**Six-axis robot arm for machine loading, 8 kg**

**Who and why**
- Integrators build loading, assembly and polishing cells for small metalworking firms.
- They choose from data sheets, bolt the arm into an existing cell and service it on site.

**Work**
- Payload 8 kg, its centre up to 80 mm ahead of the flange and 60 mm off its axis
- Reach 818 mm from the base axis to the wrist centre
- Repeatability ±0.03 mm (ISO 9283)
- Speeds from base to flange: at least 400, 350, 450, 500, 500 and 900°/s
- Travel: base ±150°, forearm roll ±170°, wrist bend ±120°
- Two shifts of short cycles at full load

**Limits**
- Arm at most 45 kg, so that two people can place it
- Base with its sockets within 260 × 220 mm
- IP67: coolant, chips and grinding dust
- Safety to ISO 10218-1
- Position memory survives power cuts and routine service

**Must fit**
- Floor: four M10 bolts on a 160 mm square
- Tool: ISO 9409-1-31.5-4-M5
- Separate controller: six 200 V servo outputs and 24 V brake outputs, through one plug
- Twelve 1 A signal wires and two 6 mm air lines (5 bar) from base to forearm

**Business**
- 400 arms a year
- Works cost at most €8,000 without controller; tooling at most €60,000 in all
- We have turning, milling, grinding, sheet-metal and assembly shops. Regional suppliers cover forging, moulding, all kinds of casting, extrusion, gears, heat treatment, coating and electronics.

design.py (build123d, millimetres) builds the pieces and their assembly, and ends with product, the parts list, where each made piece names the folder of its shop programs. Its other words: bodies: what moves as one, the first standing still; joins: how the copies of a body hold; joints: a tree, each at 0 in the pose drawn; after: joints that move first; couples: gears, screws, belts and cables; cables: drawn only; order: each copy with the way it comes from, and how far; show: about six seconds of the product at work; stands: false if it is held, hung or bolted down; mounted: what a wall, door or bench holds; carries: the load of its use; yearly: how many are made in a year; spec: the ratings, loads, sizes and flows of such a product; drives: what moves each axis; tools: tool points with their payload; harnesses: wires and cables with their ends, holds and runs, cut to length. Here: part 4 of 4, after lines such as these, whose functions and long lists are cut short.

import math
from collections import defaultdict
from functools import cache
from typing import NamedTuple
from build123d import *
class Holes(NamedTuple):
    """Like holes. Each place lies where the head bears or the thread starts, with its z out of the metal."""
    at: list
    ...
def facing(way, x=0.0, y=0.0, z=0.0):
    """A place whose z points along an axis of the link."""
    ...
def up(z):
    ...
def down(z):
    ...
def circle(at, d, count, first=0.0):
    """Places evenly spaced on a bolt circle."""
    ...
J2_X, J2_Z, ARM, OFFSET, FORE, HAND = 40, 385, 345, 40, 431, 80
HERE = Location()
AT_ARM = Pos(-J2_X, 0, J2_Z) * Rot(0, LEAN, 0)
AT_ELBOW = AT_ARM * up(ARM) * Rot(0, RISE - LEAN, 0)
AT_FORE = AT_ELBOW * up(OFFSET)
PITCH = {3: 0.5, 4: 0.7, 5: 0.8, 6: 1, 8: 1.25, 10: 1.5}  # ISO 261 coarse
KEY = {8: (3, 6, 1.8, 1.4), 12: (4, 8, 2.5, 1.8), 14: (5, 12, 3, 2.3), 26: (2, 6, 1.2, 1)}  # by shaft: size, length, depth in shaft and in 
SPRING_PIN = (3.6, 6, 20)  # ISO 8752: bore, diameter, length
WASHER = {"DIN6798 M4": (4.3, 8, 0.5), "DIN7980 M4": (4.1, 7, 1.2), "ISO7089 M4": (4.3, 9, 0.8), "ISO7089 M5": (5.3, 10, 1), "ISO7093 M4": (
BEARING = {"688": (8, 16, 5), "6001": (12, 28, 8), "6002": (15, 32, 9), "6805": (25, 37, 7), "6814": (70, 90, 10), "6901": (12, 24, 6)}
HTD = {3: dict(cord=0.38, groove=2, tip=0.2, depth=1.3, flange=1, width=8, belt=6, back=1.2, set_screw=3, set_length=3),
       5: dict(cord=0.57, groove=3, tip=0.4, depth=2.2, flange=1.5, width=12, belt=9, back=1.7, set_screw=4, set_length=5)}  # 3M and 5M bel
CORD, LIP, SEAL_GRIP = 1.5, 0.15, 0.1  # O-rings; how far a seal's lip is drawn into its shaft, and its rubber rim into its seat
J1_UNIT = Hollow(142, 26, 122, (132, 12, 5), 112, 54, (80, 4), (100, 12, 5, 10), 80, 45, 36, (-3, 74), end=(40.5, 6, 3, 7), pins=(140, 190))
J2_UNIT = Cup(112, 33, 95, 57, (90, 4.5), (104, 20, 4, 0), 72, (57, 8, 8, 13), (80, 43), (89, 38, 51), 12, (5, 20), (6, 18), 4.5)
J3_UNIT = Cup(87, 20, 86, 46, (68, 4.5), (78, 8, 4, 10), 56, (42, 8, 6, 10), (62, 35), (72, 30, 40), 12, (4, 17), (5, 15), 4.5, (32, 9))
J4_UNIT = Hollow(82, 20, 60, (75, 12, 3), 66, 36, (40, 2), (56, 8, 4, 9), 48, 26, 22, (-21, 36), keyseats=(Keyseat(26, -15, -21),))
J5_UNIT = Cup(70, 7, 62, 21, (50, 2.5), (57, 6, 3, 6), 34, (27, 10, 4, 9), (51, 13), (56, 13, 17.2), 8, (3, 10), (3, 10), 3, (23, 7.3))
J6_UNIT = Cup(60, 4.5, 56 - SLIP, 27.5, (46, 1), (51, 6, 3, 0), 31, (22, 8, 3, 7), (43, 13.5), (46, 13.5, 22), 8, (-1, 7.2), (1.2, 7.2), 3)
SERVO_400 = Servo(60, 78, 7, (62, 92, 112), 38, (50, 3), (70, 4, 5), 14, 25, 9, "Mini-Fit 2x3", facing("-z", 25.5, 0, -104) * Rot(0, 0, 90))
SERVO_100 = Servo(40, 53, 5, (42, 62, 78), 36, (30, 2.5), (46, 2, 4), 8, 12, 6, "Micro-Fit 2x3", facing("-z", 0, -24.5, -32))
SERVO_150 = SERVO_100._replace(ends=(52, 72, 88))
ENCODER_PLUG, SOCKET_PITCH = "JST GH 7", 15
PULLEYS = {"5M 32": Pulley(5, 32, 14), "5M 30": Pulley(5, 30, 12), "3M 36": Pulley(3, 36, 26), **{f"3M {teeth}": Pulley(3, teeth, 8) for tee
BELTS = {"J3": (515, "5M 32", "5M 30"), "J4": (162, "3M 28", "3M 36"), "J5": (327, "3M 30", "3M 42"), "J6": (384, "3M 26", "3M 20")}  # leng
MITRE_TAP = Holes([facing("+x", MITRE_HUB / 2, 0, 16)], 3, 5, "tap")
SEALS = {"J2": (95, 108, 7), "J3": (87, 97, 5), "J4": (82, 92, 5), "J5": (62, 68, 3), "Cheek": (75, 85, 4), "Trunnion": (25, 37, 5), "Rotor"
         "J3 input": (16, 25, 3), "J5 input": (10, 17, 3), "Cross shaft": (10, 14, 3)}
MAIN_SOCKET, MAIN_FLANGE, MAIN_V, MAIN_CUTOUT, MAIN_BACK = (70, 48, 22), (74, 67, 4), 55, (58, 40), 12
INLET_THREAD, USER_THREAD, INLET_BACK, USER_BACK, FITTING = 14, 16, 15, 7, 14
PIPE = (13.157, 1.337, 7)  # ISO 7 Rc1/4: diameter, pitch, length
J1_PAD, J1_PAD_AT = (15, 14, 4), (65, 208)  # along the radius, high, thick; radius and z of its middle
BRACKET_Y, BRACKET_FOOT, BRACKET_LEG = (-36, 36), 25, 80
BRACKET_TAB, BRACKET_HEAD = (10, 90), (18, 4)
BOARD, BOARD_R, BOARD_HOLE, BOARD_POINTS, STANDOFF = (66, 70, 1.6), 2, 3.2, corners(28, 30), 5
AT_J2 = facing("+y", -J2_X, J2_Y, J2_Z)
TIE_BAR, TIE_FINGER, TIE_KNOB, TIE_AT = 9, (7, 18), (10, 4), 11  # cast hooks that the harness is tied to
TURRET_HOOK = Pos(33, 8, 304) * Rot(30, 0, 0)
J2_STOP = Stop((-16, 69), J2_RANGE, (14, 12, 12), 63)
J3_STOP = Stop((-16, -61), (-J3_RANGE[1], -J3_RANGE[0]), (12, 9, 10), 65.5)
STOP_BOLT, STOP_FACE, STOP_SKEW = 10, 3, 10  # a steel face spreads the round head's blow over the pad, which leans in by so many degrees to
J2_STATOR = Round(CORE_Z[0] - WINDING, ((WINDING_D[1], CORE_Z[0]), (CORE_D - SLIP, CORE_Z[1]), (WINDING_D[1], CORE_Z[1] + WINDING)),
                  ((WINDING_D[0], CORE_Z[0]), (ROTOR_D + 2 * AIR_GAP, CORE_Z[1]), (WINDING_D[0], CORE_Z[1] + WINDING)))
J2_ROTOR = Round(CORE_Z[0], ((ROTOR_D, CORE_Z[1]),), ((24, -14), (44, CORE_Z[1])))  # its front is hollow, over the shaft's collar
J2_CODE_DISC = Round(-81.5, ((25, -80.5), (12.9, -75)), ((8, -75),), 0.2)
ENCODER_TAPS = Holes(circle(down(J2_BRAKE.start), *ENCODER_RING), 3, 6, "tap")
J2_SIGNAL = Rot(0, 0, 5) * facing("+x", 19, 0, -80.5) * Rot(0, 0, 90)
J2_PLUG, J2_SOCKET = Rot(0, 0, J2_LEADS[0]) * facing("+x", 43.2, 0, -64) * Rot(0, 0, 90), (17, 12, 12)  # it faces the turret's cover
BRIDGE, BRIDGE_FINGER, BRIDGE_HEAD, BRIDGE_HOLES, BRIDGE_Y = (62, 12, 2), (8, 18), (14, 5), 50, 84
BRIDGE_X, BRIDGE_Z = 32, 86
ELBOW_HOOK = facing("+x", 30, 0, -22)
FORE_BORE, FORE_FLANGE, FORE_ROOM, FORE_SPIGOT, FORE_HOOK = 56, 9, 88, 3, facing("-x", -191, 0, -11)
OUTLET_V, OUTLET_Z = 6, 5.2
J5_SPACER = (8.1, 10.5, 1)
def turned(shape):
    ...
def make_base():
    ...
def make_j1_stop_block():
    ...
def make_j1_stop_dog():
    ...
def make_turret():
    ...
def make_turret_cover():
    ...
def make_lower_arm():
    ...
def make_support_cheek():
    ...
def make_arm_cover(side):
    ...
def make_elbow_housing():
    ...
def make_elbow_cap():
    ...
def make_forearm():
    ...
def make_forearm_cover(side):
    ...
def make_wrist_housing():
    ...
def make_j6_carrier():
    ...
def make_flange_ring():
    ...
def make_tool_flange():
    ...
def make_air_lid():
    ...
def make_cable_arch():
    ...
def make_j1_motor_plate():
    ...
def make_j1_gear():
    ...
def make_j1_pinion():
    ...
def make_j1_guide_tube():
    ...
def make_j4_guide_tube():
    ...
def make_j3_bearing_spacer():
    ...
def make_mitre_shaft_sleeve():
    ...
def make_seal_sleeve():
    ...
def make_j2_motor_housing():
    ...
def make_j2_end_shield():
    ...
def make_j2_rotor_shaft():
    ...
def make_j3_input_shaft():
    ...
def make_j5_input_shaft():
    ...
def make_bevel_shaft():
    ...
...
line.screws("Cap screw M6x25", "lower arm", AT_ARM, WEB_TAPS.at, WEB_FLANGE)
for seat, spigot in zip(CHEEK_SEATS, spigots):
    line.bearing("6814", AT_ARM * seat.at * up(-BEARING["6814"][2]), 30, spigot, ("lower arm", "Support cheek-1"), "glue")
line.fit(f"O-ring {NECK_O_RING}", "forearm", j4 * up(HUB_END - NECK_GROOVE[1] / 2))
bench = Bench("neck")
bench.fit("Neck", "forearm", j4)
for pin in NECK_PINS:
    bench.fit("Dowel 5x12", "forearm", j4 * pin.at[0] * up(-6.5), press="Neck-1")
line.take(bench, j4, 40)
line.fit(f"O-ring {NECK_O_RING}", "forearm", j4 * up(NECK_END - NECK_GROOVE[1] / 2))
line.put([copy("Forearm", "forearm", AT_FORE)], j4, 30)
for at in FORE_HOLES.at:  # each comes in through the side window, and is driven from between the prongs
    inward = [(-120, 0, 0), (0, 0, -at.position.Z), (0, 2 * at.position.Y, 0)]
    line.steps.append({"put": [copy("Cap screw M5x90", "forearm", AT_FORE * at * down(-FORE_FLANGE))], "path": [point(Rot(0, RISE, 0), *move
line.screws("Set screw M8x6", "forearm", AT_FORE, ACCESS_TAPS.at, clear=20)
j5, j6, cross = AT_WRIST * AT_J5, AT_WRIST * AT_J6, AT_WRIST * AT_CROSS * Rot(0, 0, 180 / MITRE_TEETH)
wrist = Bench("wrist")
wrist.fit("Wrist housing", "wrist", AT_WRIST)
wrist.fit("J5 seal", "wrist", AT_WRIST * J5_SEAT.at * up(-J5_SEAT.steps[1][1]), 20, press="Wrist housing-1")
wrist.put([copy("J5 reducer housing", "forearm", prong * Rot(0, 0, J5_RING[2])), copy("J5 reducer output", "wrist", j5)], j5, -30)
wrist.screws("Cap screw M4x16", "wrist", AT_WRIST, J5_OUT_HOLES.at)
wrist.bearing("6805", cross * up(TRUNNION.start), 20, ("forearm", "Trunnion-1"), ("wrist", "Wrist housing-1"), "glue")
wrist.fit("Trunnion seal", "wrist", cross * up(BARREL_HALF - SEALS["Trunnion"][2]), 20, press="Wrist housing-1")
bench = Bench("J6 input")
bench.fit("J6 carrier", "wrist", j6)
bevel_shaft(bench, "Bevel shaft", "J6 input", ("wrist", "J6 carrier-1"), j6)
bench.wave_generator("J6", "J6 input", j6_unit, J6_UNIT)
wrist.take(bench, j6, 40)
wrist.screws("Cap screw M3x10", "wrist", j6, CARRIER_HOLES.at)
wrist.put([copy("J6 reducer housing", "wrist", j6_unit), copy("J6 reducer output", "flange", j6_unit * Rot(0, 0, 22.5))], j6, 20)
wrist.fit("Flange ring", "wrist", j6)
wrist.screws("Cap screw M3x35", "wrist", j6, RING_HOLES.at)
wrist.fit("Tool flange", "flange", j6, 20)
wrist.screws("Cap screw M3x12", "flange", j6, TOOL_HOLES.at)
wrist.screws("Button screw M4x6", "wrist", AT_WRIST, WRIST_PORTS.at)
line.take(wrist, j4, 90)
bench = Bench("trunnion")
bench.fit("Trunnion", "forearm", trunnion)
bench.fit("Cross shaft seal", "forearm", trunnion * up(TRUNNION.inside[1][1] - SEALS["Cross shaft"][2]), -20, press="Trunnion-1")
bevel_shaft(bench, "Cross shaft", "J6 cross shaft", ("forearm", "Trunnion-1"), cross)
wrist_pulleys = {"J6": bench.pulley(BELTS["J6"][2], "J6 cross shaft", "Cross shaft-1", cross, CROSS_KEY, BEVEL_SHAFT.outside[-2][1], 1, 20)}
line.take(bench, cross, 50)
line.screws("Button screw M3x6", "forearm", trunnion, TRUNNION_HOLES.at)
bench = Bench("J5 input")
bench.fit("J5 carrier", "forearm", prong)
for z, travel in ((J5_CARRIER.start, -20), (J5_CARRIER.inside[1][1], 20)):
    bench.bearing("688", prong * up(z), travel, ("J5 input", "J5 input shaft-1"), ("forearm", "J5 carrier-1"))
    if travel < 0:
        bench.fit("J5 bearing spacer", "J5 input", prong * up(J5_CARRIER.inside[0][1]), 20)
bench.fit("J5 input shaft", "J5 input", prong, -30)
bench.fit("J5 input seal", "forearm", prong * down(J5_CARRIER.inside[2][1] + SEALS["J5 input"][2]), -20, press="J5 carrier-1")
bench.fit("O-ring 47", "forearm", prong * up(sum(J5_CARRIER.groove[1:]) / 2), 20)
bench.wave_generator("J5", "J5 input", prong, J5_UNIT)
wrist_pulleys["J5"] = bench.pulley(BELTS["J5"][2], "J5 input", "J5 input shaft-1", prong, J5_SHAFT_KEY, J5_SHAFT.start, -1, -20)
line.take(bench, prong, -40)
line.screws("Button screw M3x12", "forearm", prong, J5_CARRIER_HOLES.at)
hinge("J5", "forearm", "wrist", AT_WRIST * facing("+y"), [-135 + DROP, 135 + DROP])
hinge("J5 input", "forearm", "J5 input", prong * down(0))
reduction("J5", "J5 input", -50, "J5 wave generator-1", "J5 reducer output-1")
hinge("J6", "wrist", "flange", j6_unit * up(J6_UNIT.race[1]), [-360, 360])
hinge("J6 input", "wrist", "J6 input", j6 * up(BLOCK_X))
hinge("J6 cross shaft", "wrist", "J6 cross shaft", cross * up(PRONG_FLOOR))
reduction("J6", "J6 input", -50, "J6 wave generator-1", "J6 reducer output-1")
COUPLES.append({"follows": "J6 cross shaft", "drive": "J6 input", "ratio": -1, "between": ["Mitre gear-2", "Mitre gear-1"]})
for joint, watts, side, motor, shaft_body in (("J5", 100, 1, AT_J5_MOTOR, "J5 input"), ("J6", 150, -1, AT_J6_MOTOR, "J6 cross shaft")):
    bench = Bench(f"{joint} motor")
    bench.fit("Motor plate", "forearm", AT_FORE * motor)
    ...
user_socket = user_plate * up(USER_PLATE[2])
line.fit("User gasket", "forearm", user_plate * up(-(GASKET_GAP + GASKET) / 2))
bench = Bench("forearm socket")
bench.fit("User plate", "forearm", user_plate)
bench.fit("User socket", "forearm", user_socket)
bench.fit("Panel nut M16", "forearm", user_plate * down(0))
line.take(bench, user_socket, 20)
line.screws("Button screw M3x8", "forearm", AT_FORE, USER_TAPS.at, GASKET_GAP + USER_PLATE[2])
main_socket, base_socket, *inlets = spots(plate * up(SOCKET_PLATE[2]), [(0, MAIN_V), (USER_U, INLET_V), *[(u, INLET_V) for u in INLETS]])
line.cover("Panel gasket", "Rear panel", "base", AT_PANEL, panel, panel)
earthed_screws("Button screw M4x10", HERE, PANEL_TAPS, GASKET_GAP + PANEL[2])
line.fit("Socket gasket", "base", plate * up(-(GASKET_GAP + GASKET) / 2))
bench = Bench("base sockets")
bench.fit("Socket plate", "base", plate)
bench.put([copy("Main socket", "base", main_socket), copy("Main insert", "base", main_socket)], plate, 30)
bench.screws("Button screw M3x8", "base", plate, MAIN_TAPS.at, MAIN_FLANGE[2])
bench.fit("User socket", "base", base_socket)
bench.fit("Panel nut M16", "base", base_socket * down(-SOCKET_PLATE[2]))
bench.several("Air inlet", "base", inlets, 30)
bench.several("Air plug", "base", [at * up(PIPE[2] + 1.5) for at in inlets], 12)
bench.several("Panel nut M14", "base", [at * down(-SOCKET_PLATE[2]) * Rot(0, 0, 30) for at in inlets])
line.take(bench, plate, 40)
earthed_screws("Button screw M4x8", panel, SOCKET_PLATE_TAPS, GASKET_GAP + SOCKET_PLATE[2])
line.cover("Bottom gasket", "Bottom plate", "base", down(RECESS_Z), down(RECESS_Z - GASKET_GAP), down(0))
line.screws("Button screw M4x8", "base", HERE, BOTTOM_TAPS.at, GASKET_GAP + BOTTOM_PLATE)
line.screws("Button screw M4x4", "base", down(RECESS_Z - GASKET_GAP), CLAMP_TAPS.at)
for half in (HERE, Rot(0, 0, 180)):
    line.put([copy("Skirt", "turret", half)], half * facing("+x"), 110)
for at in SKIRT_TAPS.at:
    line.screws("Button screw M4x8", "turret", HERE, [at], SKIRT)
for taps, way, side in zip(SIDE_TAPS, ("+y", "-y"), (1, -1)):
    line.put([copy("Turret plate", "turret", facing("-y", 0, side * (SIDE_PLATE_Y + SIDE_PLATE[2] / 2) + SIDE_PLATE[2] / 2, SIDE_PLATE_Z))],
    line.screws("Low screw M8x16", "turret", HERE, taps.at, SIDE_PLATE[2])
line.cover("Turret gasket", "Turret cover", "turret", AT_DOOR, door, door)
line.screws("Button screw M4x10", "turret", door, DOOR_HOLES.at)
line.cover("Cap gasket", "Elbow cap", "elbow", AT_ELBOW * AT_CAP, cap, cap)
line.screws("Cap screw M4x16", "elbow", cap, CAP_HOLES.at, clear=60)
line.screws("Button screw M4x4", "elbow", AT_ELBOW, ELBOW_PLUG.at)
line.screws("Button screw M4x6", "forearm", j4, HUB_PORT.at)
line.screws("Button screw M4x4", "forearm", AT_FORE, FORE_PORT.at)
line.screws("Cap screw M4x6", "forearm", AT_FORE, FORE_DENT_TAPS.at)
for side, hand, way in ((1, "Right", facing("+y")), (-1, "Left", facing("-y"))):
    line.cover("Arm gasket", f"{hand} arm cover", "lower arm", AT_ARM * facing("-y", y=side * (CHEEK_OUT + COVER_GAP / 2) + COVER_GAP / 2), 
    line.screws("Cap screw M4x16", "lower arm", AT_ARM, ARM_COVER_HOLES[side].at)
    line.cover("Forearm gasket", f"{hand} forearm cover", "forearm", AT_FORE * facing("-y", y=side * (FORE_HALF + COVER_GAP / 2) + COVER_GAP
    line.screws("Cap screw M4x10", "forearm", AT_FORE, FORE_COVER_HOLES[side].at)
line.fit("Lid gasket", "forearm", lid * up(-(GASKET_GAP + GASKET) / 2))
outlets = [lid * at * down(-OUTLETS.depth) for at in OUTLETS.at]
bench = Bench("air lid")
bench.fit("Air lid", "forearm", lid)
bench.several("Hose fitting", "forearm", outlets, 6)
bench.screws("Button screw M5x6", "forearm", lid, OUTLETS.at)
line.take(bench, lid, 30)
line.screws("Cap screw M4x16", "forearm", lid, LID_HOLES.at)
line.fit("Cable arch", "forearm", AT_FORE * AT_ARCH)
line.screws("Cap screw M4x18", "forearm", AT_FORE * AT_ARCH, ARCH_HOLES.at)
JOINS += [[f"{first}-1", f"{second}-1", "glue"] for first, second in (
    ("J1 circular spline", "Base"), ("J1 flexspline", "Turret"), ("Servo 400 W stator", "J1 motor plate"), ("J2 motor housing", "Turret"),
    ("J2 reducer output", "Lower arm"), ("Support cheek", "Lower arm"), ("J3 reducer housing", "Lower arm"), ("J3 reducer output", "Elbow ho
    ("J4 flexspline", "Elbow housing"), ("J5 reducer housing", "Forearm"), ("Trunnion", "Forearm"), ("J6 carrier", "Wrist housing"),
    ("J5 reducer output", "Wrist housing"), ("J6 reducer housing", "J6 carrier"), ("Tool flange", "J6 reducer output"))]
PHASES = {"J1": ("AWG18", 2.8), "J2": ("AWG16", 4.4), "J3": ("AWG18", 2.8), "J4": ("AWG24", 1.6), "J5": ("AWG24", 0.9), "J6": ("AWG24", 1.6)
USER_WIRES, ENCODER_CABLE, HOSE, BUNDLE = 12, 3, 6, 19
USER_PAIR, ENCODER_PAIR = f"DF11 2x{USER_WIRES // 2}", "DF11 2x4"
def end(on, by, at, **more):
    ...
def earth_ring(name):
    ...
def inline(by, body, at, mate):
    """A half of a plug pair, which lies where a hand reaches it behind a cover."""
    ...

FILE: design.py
def motor_end(joint, use):
    _, _, sockets, at, power = MOTORS[joint]
    plug, way = (power, -1) if use == "power" else (ENCODER_PLUG, 1)
    return end(sockets, plug, at * Pos(way * SOCKET_PITCH / 2, 0, 0), keyed="by the length of its lead", **({"amps": 13} if plug == SERVO_400.plug else {}))


def power_wires(joint):
    """Net, wire and current at each pin of a motor's power plug."""
    k, (size, amps) = joint[1], PHASES[joint]
    return [(f"U{k}", f"{size} red", amps), (f"V{k}", f"{size} white", amps), (f"W{k}", f"{size} blue", amps), ("PE", f"{size} green-yellow", 0),
            (f"BRAKE{k}+", "AWG26 yellow", 0.4), (f"BRAKE{k}-", "AWG26 black", 0.4)]


def battery_wires(joint):
    return [(f"BAT{joint[1]}", "AWG28 orange PTFE flex"), ("BAT-", "AWG28 brown PTFE flex")]


def encoder_cable(joint, start, finish, first=0):
    k = joint[1]
    cores = [(f"5V_{k}", "red", 0.15), (f"0V_{k}", "black", 0.15), (f"DATA{k}+", "blue", 0), (f"DATA{k}-", "white", 0), (f"SCREEN{k}", "screen", 0)]
    return {"kind": "2x2x0.14 twisted-pair screened torsion robot cable", "d": ENCODER_CABLE, "from": start, "to": finish,
            "cores": [[net, str(first + pin), str(pin), colour, load] for pin, (net, colour, load) in enumerate(cores, 1)]}


def motor_lead(name, by, body, at, *way):
    """A short lead that is plugged into its motor on the bench and goes in with it."""
    joint, use = name.split()
    lead = {"name": f"{name} lead", "after": MOTORS[joint][2], "runs": [["motor", *way, "plug"]],
            "ends": {"motor": motor_end(joint, use), "plug": inline(by, body, at * down(0), f"Arm.{name}")}}
    if use == "power":
        return lead | {"wires": [[net, f"plug.{pin}", f"motor.{pin}", f"{wire} PTFE flex", load] for pin, (net, wire, load) in enumerate(power_wires(joint), 1)]}
    return lead | {"wires": [[net, f"plug.{pin}", f"motor.{pin}", wire] for pin, (net, wire) in enumerate(battery_wires(joint), 6)], "cables": [encoder_cable(joint, "plug", "motor")]}


def tie(on, at):
    return {"tie": on, "at": point(at), "along": direction(at)}


def led(at, *points):
    return [point(at, *xyz) for xyz in points]


def coil(at, radius, angles, heights):
    """Points an eighth of a turn apart on a helix round the z of a place. A coil spreads a joint's twist over a long run."""
    (first, last), (low, high) = angles, heights
    count = round(abs(last - first) / 45)
    return [point(at * Rot(0, 0, first + (last - first) * k / count), radius, 0, low + (high - low) * k / count) for k in range(count + 1)]


def j4_way(y, z):
    """An open bend behind the elbow cap, then straight through the guide tube and the neck at (y, z) off the axis. It is drawn in with a pull wire."""
    return [*led(AT_ELBOW, (70, 2 * y, -28 - z), (88 + z, 2 * y, 2), (70, 2 * y, 32 + z)), *led(AT_FORE, (30, y, z), (-30, y, z), (-103, y, z), (-170, y, z))]


j2_plug, user_plug = AT_J2 * J2_PLUG, AT_FORE * facing("+x", -240, 16, 27)
# No finger reaches the sockets of the J4 and J5 motors once they are in. Their leads end in plug pairs: type, body, place, then the lead's length and way.
LEADS = {
    "J4 power": (SERVO_150.plug, "elbow", AT_ELBOW * facing("-z", 66, 36, 40), 75, *led(AT_ELBOW, (50, 32, 70))),
    "J4 encoder": (ENCODER_PAIR, "elbow", AT_ELBOW * facing("-z", 68, 20, 34), 85, *led(AT_ELBOW, (52, 25, 62))),
    "J5 power": (SERVO_100.plug, "forearm", AT_FORE * facing("+x", -240, -22, 24), 95, *led(AT_FORE, (-295, -20, 27))),
    "J5 encoder": (ENCODER_PAIR, "forearm", AT_FORE * Pos(-243, -6, 25) * Rot(0, 25, 0) * facing("+x"), 85, *led(AT_FORE, (-292, -16, 32))),
}
ENDS = {
    "main": end("Main socket-1", "heavy-duty 74", main_socket * down(-MAIN_BACK), drawn="Main insert-1", amps=16),
    "earth": earth_ring("base"),
    "turret earth": earth_ring("turret"),
    "battery": {"board": "Battery board-1", "ref": "J1"},
    "user in": end("User socket-2", "solder", base_socket * down(-USER_BACK), pitch=1),
    "user plug": inline(USER_PAIR, "forearm", user_plug, "Tool lead.plug"),
    **{f"air {k} in": end(f"Air inlet-{k}", "fitting", at * down(-INLET_BACK)) for k, at in enumerate(inlets, 1)},
    **{f"air {k} out": end(f"Hose fitting-{k}", "fitting", at * up(FITTING)) for k, at in enumerate(outlets, 1)},
    "J2 power": end("J2 socket-1", SERVO_400.plug, j2_plug, amps=13),
    "J2 encoder": end("J2 encoder-1", ENCODER_PLUG, AT_J2 * J2_SIGNAL),
    **{f"{joint} {use}": motor_end(joint, use) for joint in ("J1", "J3", "J6") for use in ("power", "encoder")},
    **{name: inline(by, body, at, f"{name} lead.plug") for name, (by, body, at, *_) in LEADS.items()},
}
bundle_y = -BRIDGE_Y - BRIDGE[2] - BUNDLE / 2
HOLDS = {
    "fork": {"at": [38, 0, 30], "along": [-1, 0, 0]},
    "base": tie("Harness bracket-1", bracket * Pos(-BUNDLE / 2, 0, -(BRACKET_LEG + BRACKET_TAB[1]) / 2)),
    "turret": tie("Turret-1", TURRET_HOOK * Pos(-(TIE_FINGER[0] + BUNDLE) / 2, 0, TIE_AT)),
    "shoulder": tie("Tie bridge-1", AT_ARM * Pos(BRIDGE_X, bundle_y, BRIDGE_Z + TIE_AT)),
    "elbow": tie("Elbow housing-1", AT_ELBOW * up(-11) * ELBOW_HOOK * up(TIE_AT)),
    "forearm": tie("Forearm-1", AT_FORE * facing("-x", FORE_HOOK.position.X - TIE_AT)),
}
RUNS = [
    ["main", 105, [62, 14, 66], [60, 28, 46], [58, 10, 30], "fork"],  # these four have the slack to let the socket plate swing down for a change of cells
    ["user in", 190, [62, 30, 118], [64, 46, 90], [80, 40, 64], [62, 20, 40], "fork"],
    ["air 1 in", 175, [60, -32, 110], [62, -46, 75], [72, -26, 38], "fork"],
    ["air 2 in", 175, [58, -12, 110], [58, -36, 78], [70, -20, 42], "fork"],
    ["battery", 100, [48, -32, 76], [56, -20, 45], "fork"],
    ["earth", 100, [62, 8, 36], [56, 6, 58], "main"],
    ["fork", 98, [0, 14, 22], [-28, 24, 24], "J1 encoder"],
    ["fork", 108, [0, 10, 22], [-40, 20, 22], "J1 power"],
    {"via": ["fork", 56, [15, 0, 40], "base"], "cover": "ties"},
    {"via": ["base", 520, [0, 0, 145], [0, 0, 268], [8, -8, 290], [16, -32, 292], *coil(HERE, 52, (-100, -305), (284, 280)), "turret"], "cover": "braid"},
    ["turret", 65, [24, -14, 332], "turret earth"],
    ["turret", 85, [44, -22, 350], "J2 power"],
    ["turret", 125, [36, -24, 348], [14, -42, 370], "J2 encoder"],
    {"via": ["turret", 240, [8, -20, 340], [-26, -44, 356], [-46, -68, 376], [-38, -93, 388], *led(AT_ARM, (20, -98, 35)), "shoulder"], "cover": "braid"},
    ["shoulder", 120, *led(AT_ARM, (52, -88, 135), (62, -60, 160)), "J3 power"],
    ["shoulder", 135, *led(AT_ARM, (52, -88, 140), (62, -60, 172)), "J3 encoder"],
    {"via": ["shoulder", 385, *led(AT_ARM, (38, -94, 200), (20, -96, 290), (4, -90, 332)), *led(AT_ELBOW, (-2, -60, 0), (-2, -30, -12), (12, -8, -28)), "elbow"], "cover": "braid"},
    *[["elbow", long, *led(AT_ELBOW, (68, 18, -18)), f"J4 {use}"] for use, long in (("power", 100), ("encoder", 90))],
    {"via": ["elbow", 388, *j4_way(4, 0), "forearm"], "cover": "braid"},
    *[["forearm", long, f"J5 {use}"] for use, long in (("power", 55), ("encoder", 50))],
    *[["forearm", long, *led(AT_FORE, (-232, 18, -18), (-252, 26, -26)), f"J6 {use}"] for use, long in (("power", 110), ("encoder", 108))],
    ["forearm", 55, "user plug"],
    *[{"via": ["elbow", 560, *j4_way(-3, way * 4), *led(AT_FORE, (-205, 0, way * 26), (-226, -12, way * 24), (-232, -38, way * 12), (-244, -58, way * OUTLET_V)), f"air {k} out"], "cover": "braid"}
      for k, way in ((1, -1), (2, 1))],  # the hoses pass the forearm's tie, and twist over their whole way to the lid
]
EARTH_WIRE = "1.5 mm2 green-yellow PTFE flex"
WIRES = [["PE", "main.73", "earth.1", EARTH_WIRE], ["PE", "main.74", "turret earth.1", EARTH_WIRE],
         *[[f"USER{k}", f"user in.{k}", f"user plug.{k}", "AWG26 grey PTFE flex", 1] for k in range(1, USER_WIRES + 1)]]
CABLES = [{"kind": "PU hose", "d": HOSE, "from": f"air {k} in", "to": f"air {k} out"} for k in (1, 2)]
for k, joint in enumerate(PHASES):
    contacts = [*range(4 * k + 1, 4 * k + 5), 2 * k + 25, 2 * k + 26]
    WIRES += [[net, f"main.{contact}", f"{joint} power.{pin}", f"{wire} PTFE flex", load] for pin, (contact, (net, wire, load)) in enumerate(zip(contacts, power_wires(joint)), 1)]
    WIRES += [[net, f"battery.{2 * k + pin}", f"{joint} encoder.{5 + pin}", wire] for pin, (net, wire) in enumerate(battery_wires(joint), 1)]
    CABLES.append(encoder_cable(joint, "main", f"{joint} encoder", 36 + 5 * k))

EARTH_STRAP = {"name": "J2 earth strap", "after": EARTHS["J2 motor"][0], "runs": [["motor", 95, [10, -26, 346], [36, -16, 346], "turret"]], "wires": [["PE", "motor.1", "turret.1", EARTH_WIRE]],
               "ends": {"motor": earth_ring("J2 motor"), "turret": earth_ring("strap") | {"after": EARTHS["strap"][0]}}}
TOOL_LEAD = {"name": "Tool lead", "after": "User socket-1", "runs": [["plug", 45, "socket"]],
             "ends": {"plug": inline(USER_PAIR, "forearm", user_plug * down(0), "Arm.user plug"), "socket": end("User socket-1", "solder", user_socket * down(-USER_BACK), pitch=1)},
             "wires": [[f"USER{k}", f"plug.{k}", f"socket.{k}", "AWG26 grey PTFE flex", 1] for k in range(1, USER_WIRES + 1)]}

if __name__ == "__main__":
    assembly = Compound(children=[
        *[at * make_base() for at in PLACES["Base"]],  # Base
        *[at * make_j1_stop_block() for at in PLACES["J1 stop block"]],  # J1 stop block
        *[at * make_j1_stop_dog() for at in PLACES["J1 stop dog"]],  # J1 stop dog
        *[at * make_block(*J1_PAD) for at in PLACES["J1 stop pad"]],  # J1 stop pad
        *[at * make_turret() for at in PLACES["Turret"]],  # Turret
        *[at * make_hollow_flexspline(J1_UNIT) for at in PLACES["J1 flexspline"]],  # J1 flexspline
        *[at * make_hollow_spline(J1_UNIT) for at in PLACES["J1 circular spline"]],  # J1 circular spline
        *[at * make_hollow_generator(J1_UNIT) for at in PLACES["J1 wave generator"]],  # J1 wave generator
        *[at * make_j1_gear() for at in PLACES["J1 gear"]],  # J1 gear
        *[at * make_j1_motor_plate() for at in PLACES["J1 motor plate"]],  # J1 motor plate
        *[at * make_j1_guide_tube() for at in PLACES["J1 guide tube"]],  # J1 guide tube
        *[at * make_servo_stator(SERVO_400) for at in PLACES["Servo 400 W stator"]],  # Servo 400 W stator
        *[at * make_servo_brake(SERVO_400) for at in PLACES["Servo 400 W brake"]],  # Servo 400 W brake
        *[at * make_servo_encoder(SERVO_400) for at in PLACES["Servo 400 W encoder"]],  # Servo 400 W encoder
        *[at * make_servo_rotor(SERVO_400) for at in PLACES["Servo 400 W rotor"]],  # Servo 400 W rotor
        *[at * make_servo_sockets(SERVO_400.plug) for at in PLACES["Servo 400 W sockets"]],  # Servo 400 W sockets
        *[at * make_j1_pinion() for at in PLACES["J1 pinion"]],  # J1 pinion
        *[at * make_harness_bracket() for at in PLACES["Harness bracket"]],  # Harness bracket
        *[at * make_ring(3.2, 6, STANDOFF) for at in PLACES["Board spacer"]],  # Board spacer
        *[at * make_battery_board() for at in PLACES["Battery board"]],  # Battery board
        *[at * make_j2_rotor_shaft() for at in PLACES["J2 rotor shaft"]],  # J2 rotor shaft
        *[at * turned(J2_ROTOR) for at in PLACES["J2 magnet ring"]],  # J2 magnet ring
        *[at * make_j2_motor_housing() for at in PLACES["J2 motor housing"]],  # J2 motor housing
        *[at * turned(J2_STATOR) for at in PLACES["J2 stator"]],  # J2 stator
        *[at * make_j2_end_shield() for at in PLACES["J2 end shield"]],  # J2 end shield
        *[at * make_j2_socket() for at in PLACES["J2 socket"]],  # J2 socket
        *[at * make_j2_brake() for at in PLACES["J2 brake"]],  # J2 brake
        *[at * make_j2_brake_hub() for at in PLACES["J2 brake hub"]],  # J2 brake hub
        *[at * make_j2_brake_disc() for at in PLACES["J2 brake disc"]],  # J2 brake disc
        *[at * make_j2_encoder() for at in PLACES["J2 encoder"]],  # J2 encoder
        *[at * turned(J2_CODE_DISC) for at in PLACES["J2 code disc"]],  # J2 code disc
        *[at * make_lip_seal("Rotor") for at in PLACES["Rotor seal"]],  # Rotor seal
        *[at * make_wave_generator(J2_UNIT) for at in PLACES["J2 wave generator"]],  # J2 wave generator
        *[at * make_reducer_housing(J2_UNIT) for at in PLACES["J2 reducer housing"]],  # J2 reducer housing
        *[at * make_reducer_output(J2_UNIT) for at in PLACES["J2 reducer output"]],  # J2 reducer output
        *[at * make_lower_arm() for at in PLACES["Lower arm"]],  # Lower arm
        *[at * make_lip_seal("J2") for at in PLACES["J2 seal"]],  # J2 seal

        *[at * make_block(*J2_STOP.pad) for at in PLACES["J2 stop pad"]],  # J2 stop pad
        *[at * make_block(*J2_STOP.pad[:2], STOP_FACE) for at in PLACES["J2 stop face"]],  # J2 stop face
        *[at * make_block(*J3_STOP.pad) for at in PLACES["J3 stop pad"]],  # J3 stop pad
        *[at * make_block(*J3_STOP.pad[:2], STOP_FACE) for at in PLACES["J3 stop face"]],  # J3 stop face
        *[at * make_elbow_housing() for at in PLACES["Elbow housing"]],  # Elbow housing
        *[at * make_lip_seal("J3") for at in PLACES["J3 seal"]],  # J3 seal
        *[at * make_reducer_housing(J3_UNIT) for at in PLACES["J3 reducer housing"]],  # J3 reducer housing
        *[at * make_reducer_output(J3_UNIT) for at in PLACES["J3 reducer output"]],  # J3 reducer output
        *[at * make_hollow_flexspline(J4_UNIT) for at in PLACES["J4 flexspline"]],  # J4 flexspline
        *[at * make_hollow_spline(J4_UNIT) for at in PLACES["J4 circular spline"]],  # J4 circular spline
        *[at * make_hollow_generator(J4_UNIT) for at in PLACES["J4 wave generator"]],  # J4 wave generator
        *[at * make_pulley("3M 36") for at in PLACES["Pulley 3M 36T"]],  # Pulley 3M 36T
        *[at * make_motor_plate() for at in PLACES["Motor plate"]],  # Motor plate
        *[at * make_servo_stator(SERVO_100) for at in PLACES["Servo 100 W stator"]],  # Servo 100 W stator
        *[at * make_servo_brake(SERVO_100) for at in PLACES["Servo 100 W brake"]],  # Servo 100 W brake
        *[at * make_servo_encoder(SERVO_100) for at in PLACES["Servo 100 W encoder"]],  # Servo 100 W encoder
        *[at * make_servo_rotor(SERVO_100) for at in PLACES["Servo 100 W rotor"]],  # Servo 100 W rotor
        *[at * make_servo_sockets(SERVO_100.plug) for at in PLACES["Servo 100 W sockets"]],  # Servo 100 W sockets
        *[at * make_servo_stator(SERVO_150) for at in PLACES["Servo 150 W stator"]],  # Servo 150 W stator
        *[at * make_servo_brake(SERVO_150) for at in PLACES["Servo 150 W brake"]],  # Servo 150 W brake
        *[at * make_servo_encoder(SERVO_150) for at in PLACES["Servo 150 W encoder"]],  # Servo 150 W encoder
        *[at * make_servo_rotor(SERVO_150) for at in PLACES["Servo 150 W rotor"]],  # Servo 150 W rotor
        *[at * make_servo_sockets(SERVO_150.plug) for at in PLACES["Servo 150 W sockets"]],  # Servo 150 W sockets
        *[at * make_pulley("3M 28") for at in PLACES["Pulley 3M 28T"]],  # Pulley 3M 28T
        *[at * make_belt("J4") for at in PLACES["J4 belt"]],  # J4 belt
        *[at * make_roll_hub() for at in PLACES["Roll hub"]],  # Roll hub
        *[at * make_lip_seal("J4") for at in PLACES["J4 seal"]],  # J4 seal
        *[at * make_j4_guide_tube() for at in PLACES["J4 guide tube"]],  # J4 guide tube
        *[at * make_j3_carrier() for at in PLACES["J3 carrier"]],  # J3 carrier
        *[at * make_j3_bearing_spacer() for at in PLACES["J3 bearing spacer"]],  # J3 bearing spacer
        *[at * make_j3_input_shaft() for at in PLACES["J3 input shaft"]],  # J3 input shaft
        *[at * make_lip_seal("J3 input") for at in PLACES["J3 input seal"]],  # J3 input seal
        *[at * make_wave_generator(J3_UNIT) for at in PLACES["J3 wave generator"]],  # J3 wave generator
        *[at * make_pulley("5M 30") for at in PLACES["Pulley 5M 30T"]],  # Pulley 5M 30T
        *[at * make_j3_motor_plate() for at in PLACES["J3 motor plate"]],  # J3 motor plate
        *[at * make_pulley("5M 32") for at in PLACES["Pulley 5M 32T"]],  # Pulley 5M 32T
        *[at * make_belt("J3") for at in PLACES["J3 belt"]],  # J3 belt
        *[at * make_support_cheek() for at in PLACES["Support cheek"]],  # Support cheek
        *[at * make_lip_seal("Cheek") for at in PLACES["Cheek seal"]],  # Cheek seal
        *[at * make_seal_sleeve() for at in PLACES["Seal sleeve"]],  # Seal sleeve
        *[at * make_tie_bridge() for at in PLACES["Tie bridge"]],  # Tie bridge
        *[at * make_neck() for at in PLACES["Neck"]],  # Neck
        *[at * make_forearm() for at in PLACES["Forearm"]],  # Forearm
        *[at * make_wrist_housing() for at in PLACES["Wrist housing"]],  # Wrist housing
        *[at * make_lip_seal("J5") for at in PLACES["J5 seal"]],  # J5 seal
        *[at * make_reducer_housing(J5_UNIT) for at in PLACES["J5 reducer housing"]],  # J5 reducer housing
        *[at * make_reducer_output(J5_UNIT) for at in PLACES["J5 reducer output"]],  # J5 reducer output
        *[at * make_lip_seal("Trunnion") for at in PLACES["Trunnion seal"]],  # Trunnion seal
        *[at * make_j6_carrier() for at in PLACES["J6 carrier"]],  # J6 carrier
        *[at * make_bevel_shaft() for at in PLACES["Bevel shaft"]],  # Bevel shaft
        *[at * make_mitre_shaft_sleeve() for at in PLACES["Mitre shaft sleeve"]],  # Mitre shaft sleeve
        *[at * make_mitre_gear() for at in PLACES["Mitre gear"]],  # Mitre gear
        *[at * make_wave_generator(J6_UNIT) for at in PLACES["J6 wave generator"]],  # J6 wave generator
        *[at * make_reducer_housing(J6_UNIT) for at in PLACES["J6 reducer housing"]],  # J6 reducer housing
        *[at * make_reducer_output(J6_UNIT) for at in PLACES["J6 reducer output"]],  # J6 reducer output
        *[at * make_flange_ring() for at in PLACES["Flange ring"]],  # Flange ring
        *[at * make_tool_flange() for at in PLACES["Tool flange"]],  # Tool flange
        *[at * make_trunnion() for at in PLACES["Trunnion"]],  # Trunnion
        *[at * make_cross_shaft() for at in PLACES["Cross shaft"]],  # Cross shaft
        *[at * make_lip_seal("Cross shaft") for at in PLACES["Cross shaft seal"]],  # Cross shaft seal
        *[at * make_pulley("3M 20") for at in PLACES["Pulley 3M 20T"]],  # Pulley 3M 20T
        *[at * make_j5_carrier() for at in PLACES["J5 carrier"]],  # J5 carrier
        *[at * make_ring(*J5_SPACER) for at in PLACES["J5 bearing spacer"]],  # J5 bearing spacer
        *[at * make_j5_input_shaft() for at in PLACES["J5 input shaft"]],  # J5 input shaft
        *[at * make_lip_seal("J5 input") for at in PLACES["J5 input seal"]],  # J5 input seal
        *[at * make_wave_generator(J5_UNIT) for at in PLACES["J5 wave generator"]],  # J5 wave generator
        *[at * make_pulley("3M 26") for at in PLACES["Pulley 3M 26T"]],  # Pulley 3M 26T
        *[at * make_pulley("3M 30") for at in PLACES["Pulley 3M 30T"]],  # Pulley 3M 30T
        *[at * make_pulley("3M 42") for at in PLACES["Pulley 3M 42T"]],  # Pulley 3M 42T
        *[at * make_belt("J5") for at in PLACES["J5 belt"]],  # J5 belt
        *[at * make_belt("J6") for at in PLACES["J6 belt"]],  # J6 belt
        *[at * make_user_gasket() for at in PLACES["User gasket"]],  # User gasket
        *[at * make_user_plate() for at in PLACES["User plate"]],  # User plate
        *[at * make_user_socket() for at in PLACES["User socket"]],  # User socket
        *[at * make_panel_gasket() for at in PLACES["Panel gasket"]],  # Panel gasket
        *[at * make_rear_panel() for at in PLACES["Rear panel"]],  # Rear panel
        *[at * make_socket_gasket() for at in PLACES["Socket gasket"]],  # Socket gasket
        *[at * make_socket_plate() for at in PLACES["Socket plate"]],  # Socket plate
        *[at * make_main_socket() for at in PLACES["Main socket"]],  # Main socket
        *[at * make_main_insert() for at in PLACES["Main insert"]],  # Main insert
        *[at * make_air_inlet() for at in PLACES["Air inlet"]],  # Air inlet
        *[at * make_set_screw(PIPE[0], PIPE[2]) for at in PLACES["Air plug"]],  # Air plug
        *[at * make_bottom_gasket() for at in PLACES["Bottom gasket"]],  # Bottom gasket
        *[at * make_bottom_plate() for at in PLACES["Bottom plate"]],  # Bottom plate
        *[at * make_skirt() for at in PLACES["Skirt"]],  # Skirt
        *[at * make_turret_plate() for at in PLACES["Turret plate"]],  # Turret plate
        *[at * make_turret_gasket() for at in PLACES["Turret gasket"]],  # Turret gasket
        *[at * make_turret_cover() for at in PLACES["Turret cover"]],  # Turret cover
        *[at * make_cap_gasket() for at in PLACES["Cap gasket"]],  # Cap gasket
        *[at * make_elbow_cap() for at in PLACES["Elbow cap"]],  # Elbow cap
        *[at * make_arm_gasket() for at in PLACES["Arm gasket"]],  # Arm gasket
        *[at * make_arm_cover(1) for at in PLACES["Right arm cover"]],  # Right arm cover
        *[at * make_forearm_gasket() for at in PLACES["Forearm gasket"]],  # Forearm gasket
        *[at * make_forearm_cover(1) for at in PLACES["Right forearm cover"]],  # Right forearm cover
        *[at * make_arm_cover(-1) for at in PLACES["Left arm cover"]],  # Left arm cover
        *[at * make_forearm_cover(-1) for at in PLACES["Left forearm cover"]],  # Left forearm cover
        *[at * make_lid_gasket() for at in PLACES["Lid gasket"]],  # Lid gasket
        *[at * make_air_lid() for at in PLACES["Air lid"]],  # Air lid
        *[at * make_hose_fitting() for at in PLACES["Hose fitting"]],  # Hose fitting
        *[at * make_cable_arch() for at in PLACES["Cable arch"]],  # Cable arch
        *[at * make_bearing_ring("6001", False) for at in PLACES["Bearing 6001 inner"]],  # Bearing 6001 inner
        *[at * make_bearing_ring("6001", True) for at in PLACES["Bearing 6001 outer"]],  # Bearing 6001 outer
        *[at * make_bearing_ring("6002", False) for at in PLACES["Bearing 6002 inner"]],  # Bearing 6002 inner
        *[at * make_bearing_ring("6002", True) for at in PLACES["Bearing 6002 outer"]],  # Bearing 6002 outer
        *[at * make_bearing_ring("6805", False) for at in PLACES["Bearing 6805 inner"]],  # Bearing 6805 inner
        *[at * make_bearing_ring("6805", True) for at in PLACES["Bearing 6805 outer"]],  # Bearing 6805 outer
        *[at * make_bearing_ring("6814", False) for at in PLACES["Bearing 6814 inner"]],  # Bearing 6814 inner
        *[at * make_bearing_ring("6814", True) for at in PLACES["Bearing 6814 outer"]],  # Bearing 6814 outer
        *[at * make_bearing_ring("688", False) for at in PLACES["Bearing 688 inner"]],  # Bearing 688 inner
        *[at * make_bearing_ring("688", True) for at in PLACES["Bearing 688 outer"]],  # Bearing 688 outer
        *[at * make_bearing_ring("6901", False) for at in PLACES["Bearing 6901 inner"]],  # Bearing 6901 inner
        *[at * make_bearing_ring("6901", True) for at in PLACES["Bearing 6901 outer"]],  # Bearing 6901 outer
        *[at * make_button_screw(3, 10) for at in PLACES["Button screw M3x10"]],  # Button screw M3x10
        *[at * make_button_screw(3, 12) for at in PLACES["Button screw M3x12"]],  # Button screw M3x12
        *[at * make_button_screw(3, 6) for at in PLACES["Button screw M3x6"]],  # Button screw M3x6
        *[at * make_button_screw(3, 8) for at in PLACES["Button screw M3x8"]],  # Button screw M3x8
        *[at * make_button_screw(4, 10) for at in PLACES["Button screw M4x10"]],  # Button screw M4x10
        *[at * make_button_screw(4, 4) for at in PLACES["Button screw M4x4"]],  # Button screw M4x4
        *[at * make_button_screw(4, 6) for at in PLACES["Button screw M4x6"]],  # Button screw M4x6
        *[at * make_button_screw(4, 8) for at in PLACES["Button screw M4x8"]],  # Button screw M4x8
        *[at * make_button_screw(5, 10) for at in PLACES["Button screw M5x10"]],  # Button screw M5x10
        *[at * make_button_screw(5, 12) for at in PLACES["Button screw M5x12"]],  # Button screw M5x12
        *[at * make_button_screw(5, 6) for at in PLACES["Button screw M5x6"]],  # Button screw M5x6
        *[at * make_cap_screw(3, 10) for at in PLACES["Cap screw M3x10"]],  # Cap screw M3x10
        *[at * make_cap_screw(3, 12) for at in PLACES["Cap screw M3x12"]],  # Cap screw M3x12
        *[at * make_cap_screw(3, 16) for at in PLACES["Cap screw M3x16"]],  # Cap screw M3x16
        *[at * make_cap_screw(3, 22) for at in PLACES["Cap screw M3x22"]],  # Cap screw M3x22
        *[at * make_cap_screw(3, 25) for at in PLACES["Cap screw M3x25"]],  # Cap screw M3x25
        *[at * make_cap_screw(3, 35) for at in PLACES["Cap screw M3x35"]],  # Cap screw M3x35
        *[at * make_cap_screw(3, 8) for at in PLACES["Cap screw M3x8"]],  # Cap screw M3x8
        *[at * make_cap_screw(4, 10) for at in PLACES["Cap screw M4x10"]],  # Cap screw M4x10
        *[at * make_cap_screw(4, 16) for at in PLACES["Cap screw M4x16"]],  # Cap screw M4x16
        *[at * make_cap_screw(4, 18) for at in PLACES["Cap screw M4x18"]],  # Cap screw M4x18
        *[at * make_cap_screw(4, 20) for at in PLACES["Cap screw M4x20"]],  # Cap screw M4x20
        *[at * make_cap_screw(4, 50) for at in PLACES["Cap screw M4x50"]],  # Cap screw M4x50
        *[at * make_cap_screw(4, 6) for at in PLACES["Cap screw M4x6"]],  # Cap screw M4x6
        *[at * make_cap_screw(4, 8) for at in PLACES["Cap screw M4x8"]],  # Cap screw M4x8
        *[at * make_cap_screw(5, 12) for at in PLACES["Cap screw M5x12"]],  # Cap screw M5x12
        *[at * make_cap_screw(5, 14) for at in PLACES["Cap screw M5x14"]],  # Cap screw M5x14
        *[at * make_cap_screw(5, 16) for at in PLACES["Cap screw M5x16"]],  # Cap screw M5x16
        *[at * make_cap_screw(5, 18) for at in PLACES["Cap screw M5x18"]],  # Cap screw M5x18
        *[at * make_cap_screw(5, 35) for at in PLACES["Cap screw M5x35"]],  # Cap screw M5x35
        *[at * make_cap_screw(5, 40) for at in PLACES["Cap screw M5x40"]],  # Cap screw M5x40
        *[at * make_cap_screw(5, 90) for at in PLACES["Cap screw M5x90"]],  # Cap screw M5x90
        *[at * make_cap_screw(6, 16) for at in PLACES["Cap screw M6x16"]],  # Cap screw M6x16
        *[at * make_cap_screw(6, 25) for at in PLACES["Cap screw M6x25"]],  # Cap screw M6x25
        *[at * make_cap_screw(6, 8) for at in PLACES["Cap screw M6x8"]],  # Cap screw M6x8
        *[at * make_cap_screw(8, 20) for at in PLACES["Cap screw M8x20"]],  # Cap screw M8x20
        *[at * make_cap_screw(10, 16) for at in PLACES["Cap screw M10x16"]],  # Cap screw M10x16
        *[at * make_dowel(5, 12) for at in PLACES["Dowel 5x12"]],  # Dowel 5x12
        *[at * make_ring(*WASHER["DIN6798 M4"]) for at in PLACES["Earth lock washer"]],  # Earth lock washer
        *[at * make_key(26) for at in PLACES["Key 2x2x6"]],  # Key 2x2x6
        *[at * make_key(8) for at in PLACES["Key 3x3x6"]],  # Key 3x3x6
        *[at * make_key(12) for at in PLACES["Key 4x4x8"]],  # Key 4x4x8
        *[at * make_key(14) for at in PLACES["Key 5x5x12"]],  # Key 5x5x12
        *[at * make_ring(*WASHER["ISO7093 M4"]) for at in PLACES["Large washer M4"]],  # Large washer M4
        *[at * make_ring(*WASHER["ISO7093 M5"]) for at in PLACES["Large washer M5"]],  # Large washer M5
        *[at * make_cap_screw(8, 16, low=True) for at in PLACES["Low screw M8x16"]],  # Low screw M8x16
        *[at * make_cap_screw(10, 16, low=True) for at in PLACES["Low screw M10x16"]],  # Low screw M10x16
        *[at * make_o_ring(125) for at in PLACES["O-ring 125"]],  # O-ring 125
        *[at * make_o_ring(47) for at in PLACES["O-ring 47"]],  # O-ring 47
        *[at * make_o_ring(65) for at in PLACES["O-ring 65"]],  # O-ring 65
        *[at * make_o_ring(87) for at in PLACES["O-ring 87"]],  # O-ring 87
        *[at * make_nut(14) for at in PLACES["Panel nut M14"]],  # Panel nut M14
        *[at * make_nut(16) for at in PLACES["Panel nut M16"]],  # Panel nut M16
        *[at * make_sems_screw(4, 10) for at in PLACES["Sems screw M4x10"]],  # Sems screw M4x10
        *[at * make_set_screw(3, 3) for at in PLACES["Set screw M3x3"]],  # Set screw M3x3
        *[at * make_set_screw(4, 5) for at in PLACES["Set screw M4x5"]],  # Set screw M4x5
        *[at * make_set_screw(8, 6) for at in PLACES["Set screw M8x6"]],  # Set screw M8x6
        *[at * make_ring(*SPRING_PIN, 0.4) for at in PLACES["Spring pin 6x20"]],  # Spring pin 6x20
        *[at * make_ring(*WASHER["DIN7980 M4"]) for at in PLACES["Spring washer M4"]],  # Spring washer M4
        *[at * make_sunk_screw(5, 20) for at in PLACES["Sunk screw M5x20"]],  # Sunk screw M5x20

        *[at * make_ring(*WASHER["ISO7089 M5"]) for at in PLACES["Washer M5"]],  # Washer M5
    ])

WHITE, BLUE = "#f2f2f4 paint", "#1f55b0 paint"
CAST, WROUGHT, SHAFT_STEEL = "aluminium A356", "aluminium 6061-T6", "alloy steel 42CrMo4"
MADE = [
    (CAST, WHITE, ["Base", "Turret", "Turret cover", "Lower arm", "Support cheek", "Elbow housing", "Elbow cap", "Forearm", "Wrist housing"]),
    (CAST, BLUE, ["Right arm cover", "Left arm cover", "Right forearm cover", "Left forearm cover"]),
    (WROUGHT, WHITE, ["Roll hub", "Neck", "Cable arch", "J6 carrier"]),
    (WROUGHT, BLUE, ["Air lid"]),
    (WROUGHT, "aluminium", ["J1 motor plate", "J2 motor housing", "J2 end shield", "J3 carrier", "J5 carrier", *[f"Pulley {size}T" for size in PULLEYS]]),
    (SHAFT_STEEL, "steel", ["J1 gear", "J1 pinion", "J2 rotor shaft", "J3 input shaft", "J3 bearing spacer", "J5 input shaft", "Bevel shaft", "Cross shaft", "Trunnion",
                            "J1 stop block", "J1 stop dog"]),
    ("stainless steel 303", "chrome", ["Flange ring", "Tool flange"]),
    ("acetal (POM)", "white plastic", ["J1 guide tube", "J4 guide tube"]),
    ("steel DC01", WHITE, ["Skirt", "Socket plate", "Bottom plate"]),
    ("mild steel S235", WHITE, ["Turret plate", "Rear panel"]),
    ("mild steel S235", "zinc steel", ["J3 motor plate", "Motor plate"]),
    ("steel DC01", "zinc steel", ["Harness bracket", "Tie bridge", "User plate"]),
    ("rubber NBR", "#8a7a70 rubber", ["Bottom gasket", "Panel gasket", "Socket gasket", "Turret gasket", "Cap gasket", "User gasket", "Lid gasket"]),
    ("foam", "#8a7a70 rubber", ["Arm gasket", "Forearm gasket"]),
    ("FR4", "green plastic", ["Battery board"]),
    ("stainless steel 420", "steel", ["Seal sleeve", "Mitre shaft sleeve"]),
]
STANDARDS = {"Cap screw": "ISO4762", "Button screw": "ISO7380", "Sunk screw": "ISO10642", "Set screw": "ISO4026", "Washer": "ISO7089", "Dowel": "ISO2338"}


def bought(name, finish, grams, *threads, material="steel"):
    return {"bought": name, "finish": finish, "material": material, "grams": grams, **({"threads": list(threads)} if threads else {})}


def thread(male, d, at, depth, pitch=None):
    return {"male": male, "d": d, "pitch": pitch or PITCH[d], "from": point(at), "to": point(at, z=-depth)}


def tapped(holes):
    return [thread(False, holes.d, at, holes.depth) for at in holes.at]


def cup_unit(joint, unit, name, grams):
    ring = Holes(circle(down(0), *unit.ring[:2]), *unit.ring[2:])
    return {f"{joint} reducer housing": bought(name, "blackened steel", grams[0], *(tapped(ring) if ring.depth else [])),
            f"{joint} reducer output": bought(name, "steel", grams[1], *tapped(Holes(circle(up(unit.length), *unit.out[:2]), *unit.out[2:]))),
            f"{joint} wave generator": bought(name, "steel", grams[2])}


def hollow_unit(joint, unit, name, grams):
    return {f"{joint} flexspline": bought(name, "blackened steel", grams[0]),
            f"{joint} circular spline": bought(name, "steel", grams[1], *tapped(Holes(circle(up(unit.length), *unit.out[:2]), *unit.out[2:]))),
            f"{joint} wave generator": bought(name, "steel", grams[2], *(tapped(Holes(circle(up(unit.shaft[1]), *unit.end[:2]), *unit.end[2:])) if unit.end else []))}


def buffer_unit(joint, stop, grams):
    name = "urethane buffer block 70 Shore D, {} x {} x {}, with a bonded face of hardened steel".format(*stop.pad)
    return {f"{joint} stop pad": bought(name, "#d8d8d8 plastic", grams[0], material="polyurethane"), f"{joint} stop face": bought(name, "zinc steel", grams[1])}


def servo_unit(watts, torque, grams):
    name = f"short AC servo motor for robots, 200 V {watts} W, {torque}, 6500 rpm, with keyseat, shaft seal, 24 V brake and absolute encoder"
    parts = {"stator": "black paint", "rotor": "steel", "brake": "dark grey paint", "encoder": "#a02020 plastic", "sockets": "black plastic"}
    return {f"Servo {watts} W {part}": bought(name, finish, mass) for (part, finish), mass in zip(parts.items(), grams)}


J2_MOTOR = "frameless AC servo motor 200 V 750 W, 2.39 N m rated, 7.2 peak, 6000 rpm"
J2_BRAKE_NAME, J2_ENCODER_NAME = "spring-applied brake 24 V 9 W, 3.2 N m", "multi-turn absolute kit encoder 5 V, 23 bit"
MAIN_NAME = "heavy-duty modular panel socket, IP67: 24 power contacts 400 V 16 A, 48 signal contacts, two leading earth contacts on its frame"
PIECES = {
    **{name: {"folder": name.lower().replace(" ", "_"), "material": material, "finish": finish} for material, finish, names in MADE for name in names},
    **{name: {"bought": name.replace(kind, standard), "finish": "zinc steel"} for name in PLACES for kind, standard in STANDARDS.items() if name.startswith(kind)},
    **{f"Large washer M{d}": bought(f"large washer ISO 7093 M{d}", "zinc steel", 1) for d in (4, 5)},
    **{f"Bearing {size} {ring}": {"bought": f"BEARING {size}"} for size in BEARING if size != "6814" for ring in ("inner", "outer")},
    **{f"Bearing 6814 {ring}": bought("ball bearing 6814-2RS, 70 x 90 x 10", "steel", grams) for ring, grams in (("inner", 50), ("outer", 85))},
    **{f"O-ring {d}": {"bought": f"ORING {d}x{CORD}"} for d in (47, 65, 87, 125)},
    **{f"{place} seal": bought("rotary shaft lip seal FKM {} x {} x {}".format(*size), "black rubber", round(size[0] * size[2] / 35), material="rubber FKM") for place, size in SEALS.items()},
    **{f"{joint} belt": bought(f"timing belt HTD {length}-{size[:2]}-{HTD[PULLEYS[size].pitch]['belt']}", "black rubber", round(length * PULLEYS[size].pitch / 170), material="rubber CR")
       for joint, (length, size, _) in BELTS.items()},
    **hollow_unit("J1", J1_UNIT, "hollow strain wave reducer size 32, 50:1, with crossed roller bearing and seals", (1600, 1900, 700)),
    **cup_unit("J2", J2_UNIT, "high-torque strain wave reducer size 32, 80:1, long cup, with crossed roller bearing", (1750, 850, 350)),
    **cup_unit("J3", J3_UNIT, "high-torque strain wave reducer size 25, 80:1, long cup, oil-lubricated, with crossed roller bearing", (870, 420, 170)),
    **hollow_unit("J4", J4_UNIT, "hollow strain wave reducer size 20, 50:1, with crossed roller bearing and seals", (450, 500, 160)),
    **cup_unit("J5", J5_UNIT, "flat strain wave reducer size 20, 50:1, with crossed roller bearing", (200, 110, 70)),
    **cup_unit("J6", J6_UNIT, "flat strain wave reducer size 17, 50:1, oil-lubricated, with crossed roller bearing and seal", (180, 150, 55)),
    **servo_unit(400, "1.27 N m rated, 4.4 peak", (900, 320, 380, 70, 10)),
    **servo_unit(150, "0.48 N m rated, 1.67 peak", (380, 100, 150, 35, 5)),
    **servo_unit(100, "0.32 N m rated, 1.1 peak", (300, 80, 150, 35, 5)),
    "J2 stator": bought(J2_MOTOR, "copper", 710), "J2 magnet ring": bought(J2_MOTOR, "blackened steel", 430),
    "J2 socket": bought("Mini-Fit 2x3 socket, 13 A contacts, with grommet, on the motor's and brake's leads", "black plastic", 6, material="PA6"),
    "J2 brake": bought(J2_BRAKE_NAME, "zinc steel", 290, *tapped(ENCODER_TAPS)), "J2 brake disc": bought(J2_BRAKE_NAME, "blackened steel", 35),
    "J2 encoder": bought(J2_ENCODER_NAME, "#a02020 plastic", 25), "J2 code disc": bought(J2_ENCODER_NAME, "steel", 8),
    "Mitre gear": bought("mitre bevel gear module 1, 20 teeth, hardened, bore 8 with keyway", "blackened steel", 15, *tapped(MITRE_TAP)),
    "J2 brake hub": bought("square brake hub 16, D bore 12", "steel", 9),
    "J1 stop pad": bought("urethane buffer block 70 Shore D, {} x {} x {}".format(*J1_PAD), "#d8d8d8 plastic", 1, material="polyurethane"),
    **buffer_unit("J2", J2_STOP, (2.4, 4)),
    **buffer_unit("J3", J3_STOP, (1.3, 2.5)),
    "Spring pin 6x20": bought("heavy slotted spring pin ISO 8752 6 x 20", "blackened steel", 3),
    **{f"Key {size}x{size}x{long}": bought(f"parallel key DIN 6885 B {size} x {size} x {long}", "steel", round(size * size * long / 127, 1)) for size, long, _, _ in KEY.values()},
    **{f"Low screw M{d}x16": bought(f"low head cap screw DIN 6912 M{d}x16, class 10.9", "zinc steel", grams, thread(True, d, HERE, 16)) for d, grams in ((8, 10), (10, 17))},
    "Sems screw M4x10": bought("socket cap screw M4x10 with captive washer", "zinc steel", 2, thread(True, 4, HERE, 10 - WASHER["ISO7089 M4"][2])),
    "J5 bearing spacer": bought("ground shim ring 8 x 10.5 x 1", "steel", 0.3),
    "Board spacer": bought("round spacer 3.2 x 6 x 5", "brass", 1, material="brass"),
    "Main socket": bought(MAIN_NAME, "#c4c4c8 paint", 90, material="aluminium"), "Main insert": bought(MAIN_NAME, "dark grey plastic", 70, material="PC"),
    "User socket": bought("Hirose LF13WBRB-20 bulkhead socket with cap", "steel", 22, thread(True, USER_THREAD, HERE, USER_BACK, 1)),
    "Air inlet": bought("bulkhead union Rc1/4 to 6 mm hose", "steel", 20, thread(False, PIPE[0], up(PIPE[2] + 2), PIPE[2] + 1, PIPE[1]),
                        thread(True, INLET_THREAD, HERE, 8, 1), material="brass"),
    "Air plug": bought("hexagon socket pipe plug R1/4", "steel", 5, thread(True, PIPE[0], HERE, PIPE[2], PIPE[1])),
    "Spring washer M4": bought("spring lock washer DIN 7980 M4", "zinc steel", 0.2),
    "Earth lock washer": bought("serrated lock washer DIN 6798 A M4", "zinc steel", 0.2),
    **{f"Panel nut M{d}": bought(f"panel nut M{d}x1", "steel", 3, thread(False, d, up(3), 3, 1), material="brass") for d in (INLET_THREAD, USER_THREAD)},
    "Hose fitting": bought("push-in fitting M5 for 6 mm hose", "steel", 4, thread(True, 5, HERE, 3.5), material="brass"),
}
# Rated N m, peak N m and degrees a second at each joint. Overall ratios 76.5, 80, 75, 65.6, 70 and 38.5. At 80% the motors give 78, 153, 76 and, at J5, 18 N m;
# J4 gives 18 after 0.17 N m of seal drag, and J6 11 at 60%. The amplifiers hold each peak to what its reducer bears.
RATINGS = {"J1": (78, 230, 455), "J2": (153, 395, 385), "J3": (72, 127, 520), "J4": (18, 44, 550), "J5": (17.9, 34, 550), "J6": (10, 23, 1000)}

product = {
    "name": "Six-axis industrial robot arm, 8 kg, 818 mm",
    "yearly": 400,
    "pieces": PIECES,
    "bodies": BODIES,
    "joins": JOINS,
    "joints": sorted(JOINTS, key=lambda joint: (" " in joint["name"], joint["name"])),
    "couples": sorted(COUPLES, key=lambda couple: ("unit" not in couple, "belt" in couple)),
    "drives": [{"joint": joint, "by": list(MOTORS.get(joint, ("J2 stator-1", "J2 magnet ring-1"))[:2]), "rated": rated, "peak": peak, "speed": speed, "brake": True,
                **({"with": "J5"} if joint == "J6" else {})} for joint, (rated, peak, speed) in RATINGS.items()],
    "tools": [{"on": "Tool flange-1", "at": point(j6, z=HAND), "payload_kg": 8}],
    "carries": [{"on": ["Tool flange-1"], "newtons": 80}],
    "harnesses": [{"name": "Arm", "after": "J6 belt-1", "ends": ENDS, "holds": HOLDS, "runs": RUNS, "wires": WIRES, "cables": CABLES},
                  *[motor_lead(name, *lead) for name, lead in LEADS.items()], EARTH_STRAP, TOOL_LEAD],
    "order": line.steps,
    "stands": False,
    "mounted": ["Base-1"],
    "show": [{"move": {"J1": 55, "J2": -75, "J3": 30, "J5": -11, "J6": 90}, "seconds": 1.3},
             {"move": {"J2": -35, "J3": 34, "J5": -55}, "seconds": 0.8},
             {"move": {"J1": -30, "J2": -20, "J3": 50, "J4": 120, "J5": 100, "J6": -280}, "seconds": 1.4},
             {"move": {"J1": -120, "J2": -80, "J3": 40, "J4": 0, "J5": -16, "J6": -90}, "seconds": 1.4},
             {"move": {"J1": 0, "J2": 0, "J3": 0, "J5": 0, "J6": 0}, "seconds": 1.3}],
    "spec": {"grams": 39000, "ip": 67, "mates": [["Tool flange-1", "PCD 31.5"], ["Base-1", "holes 160"]],
             "loads": [{"joint": joint, "newton_metres": RATINGS[joint][0]} for joint in RATINGS]},
}
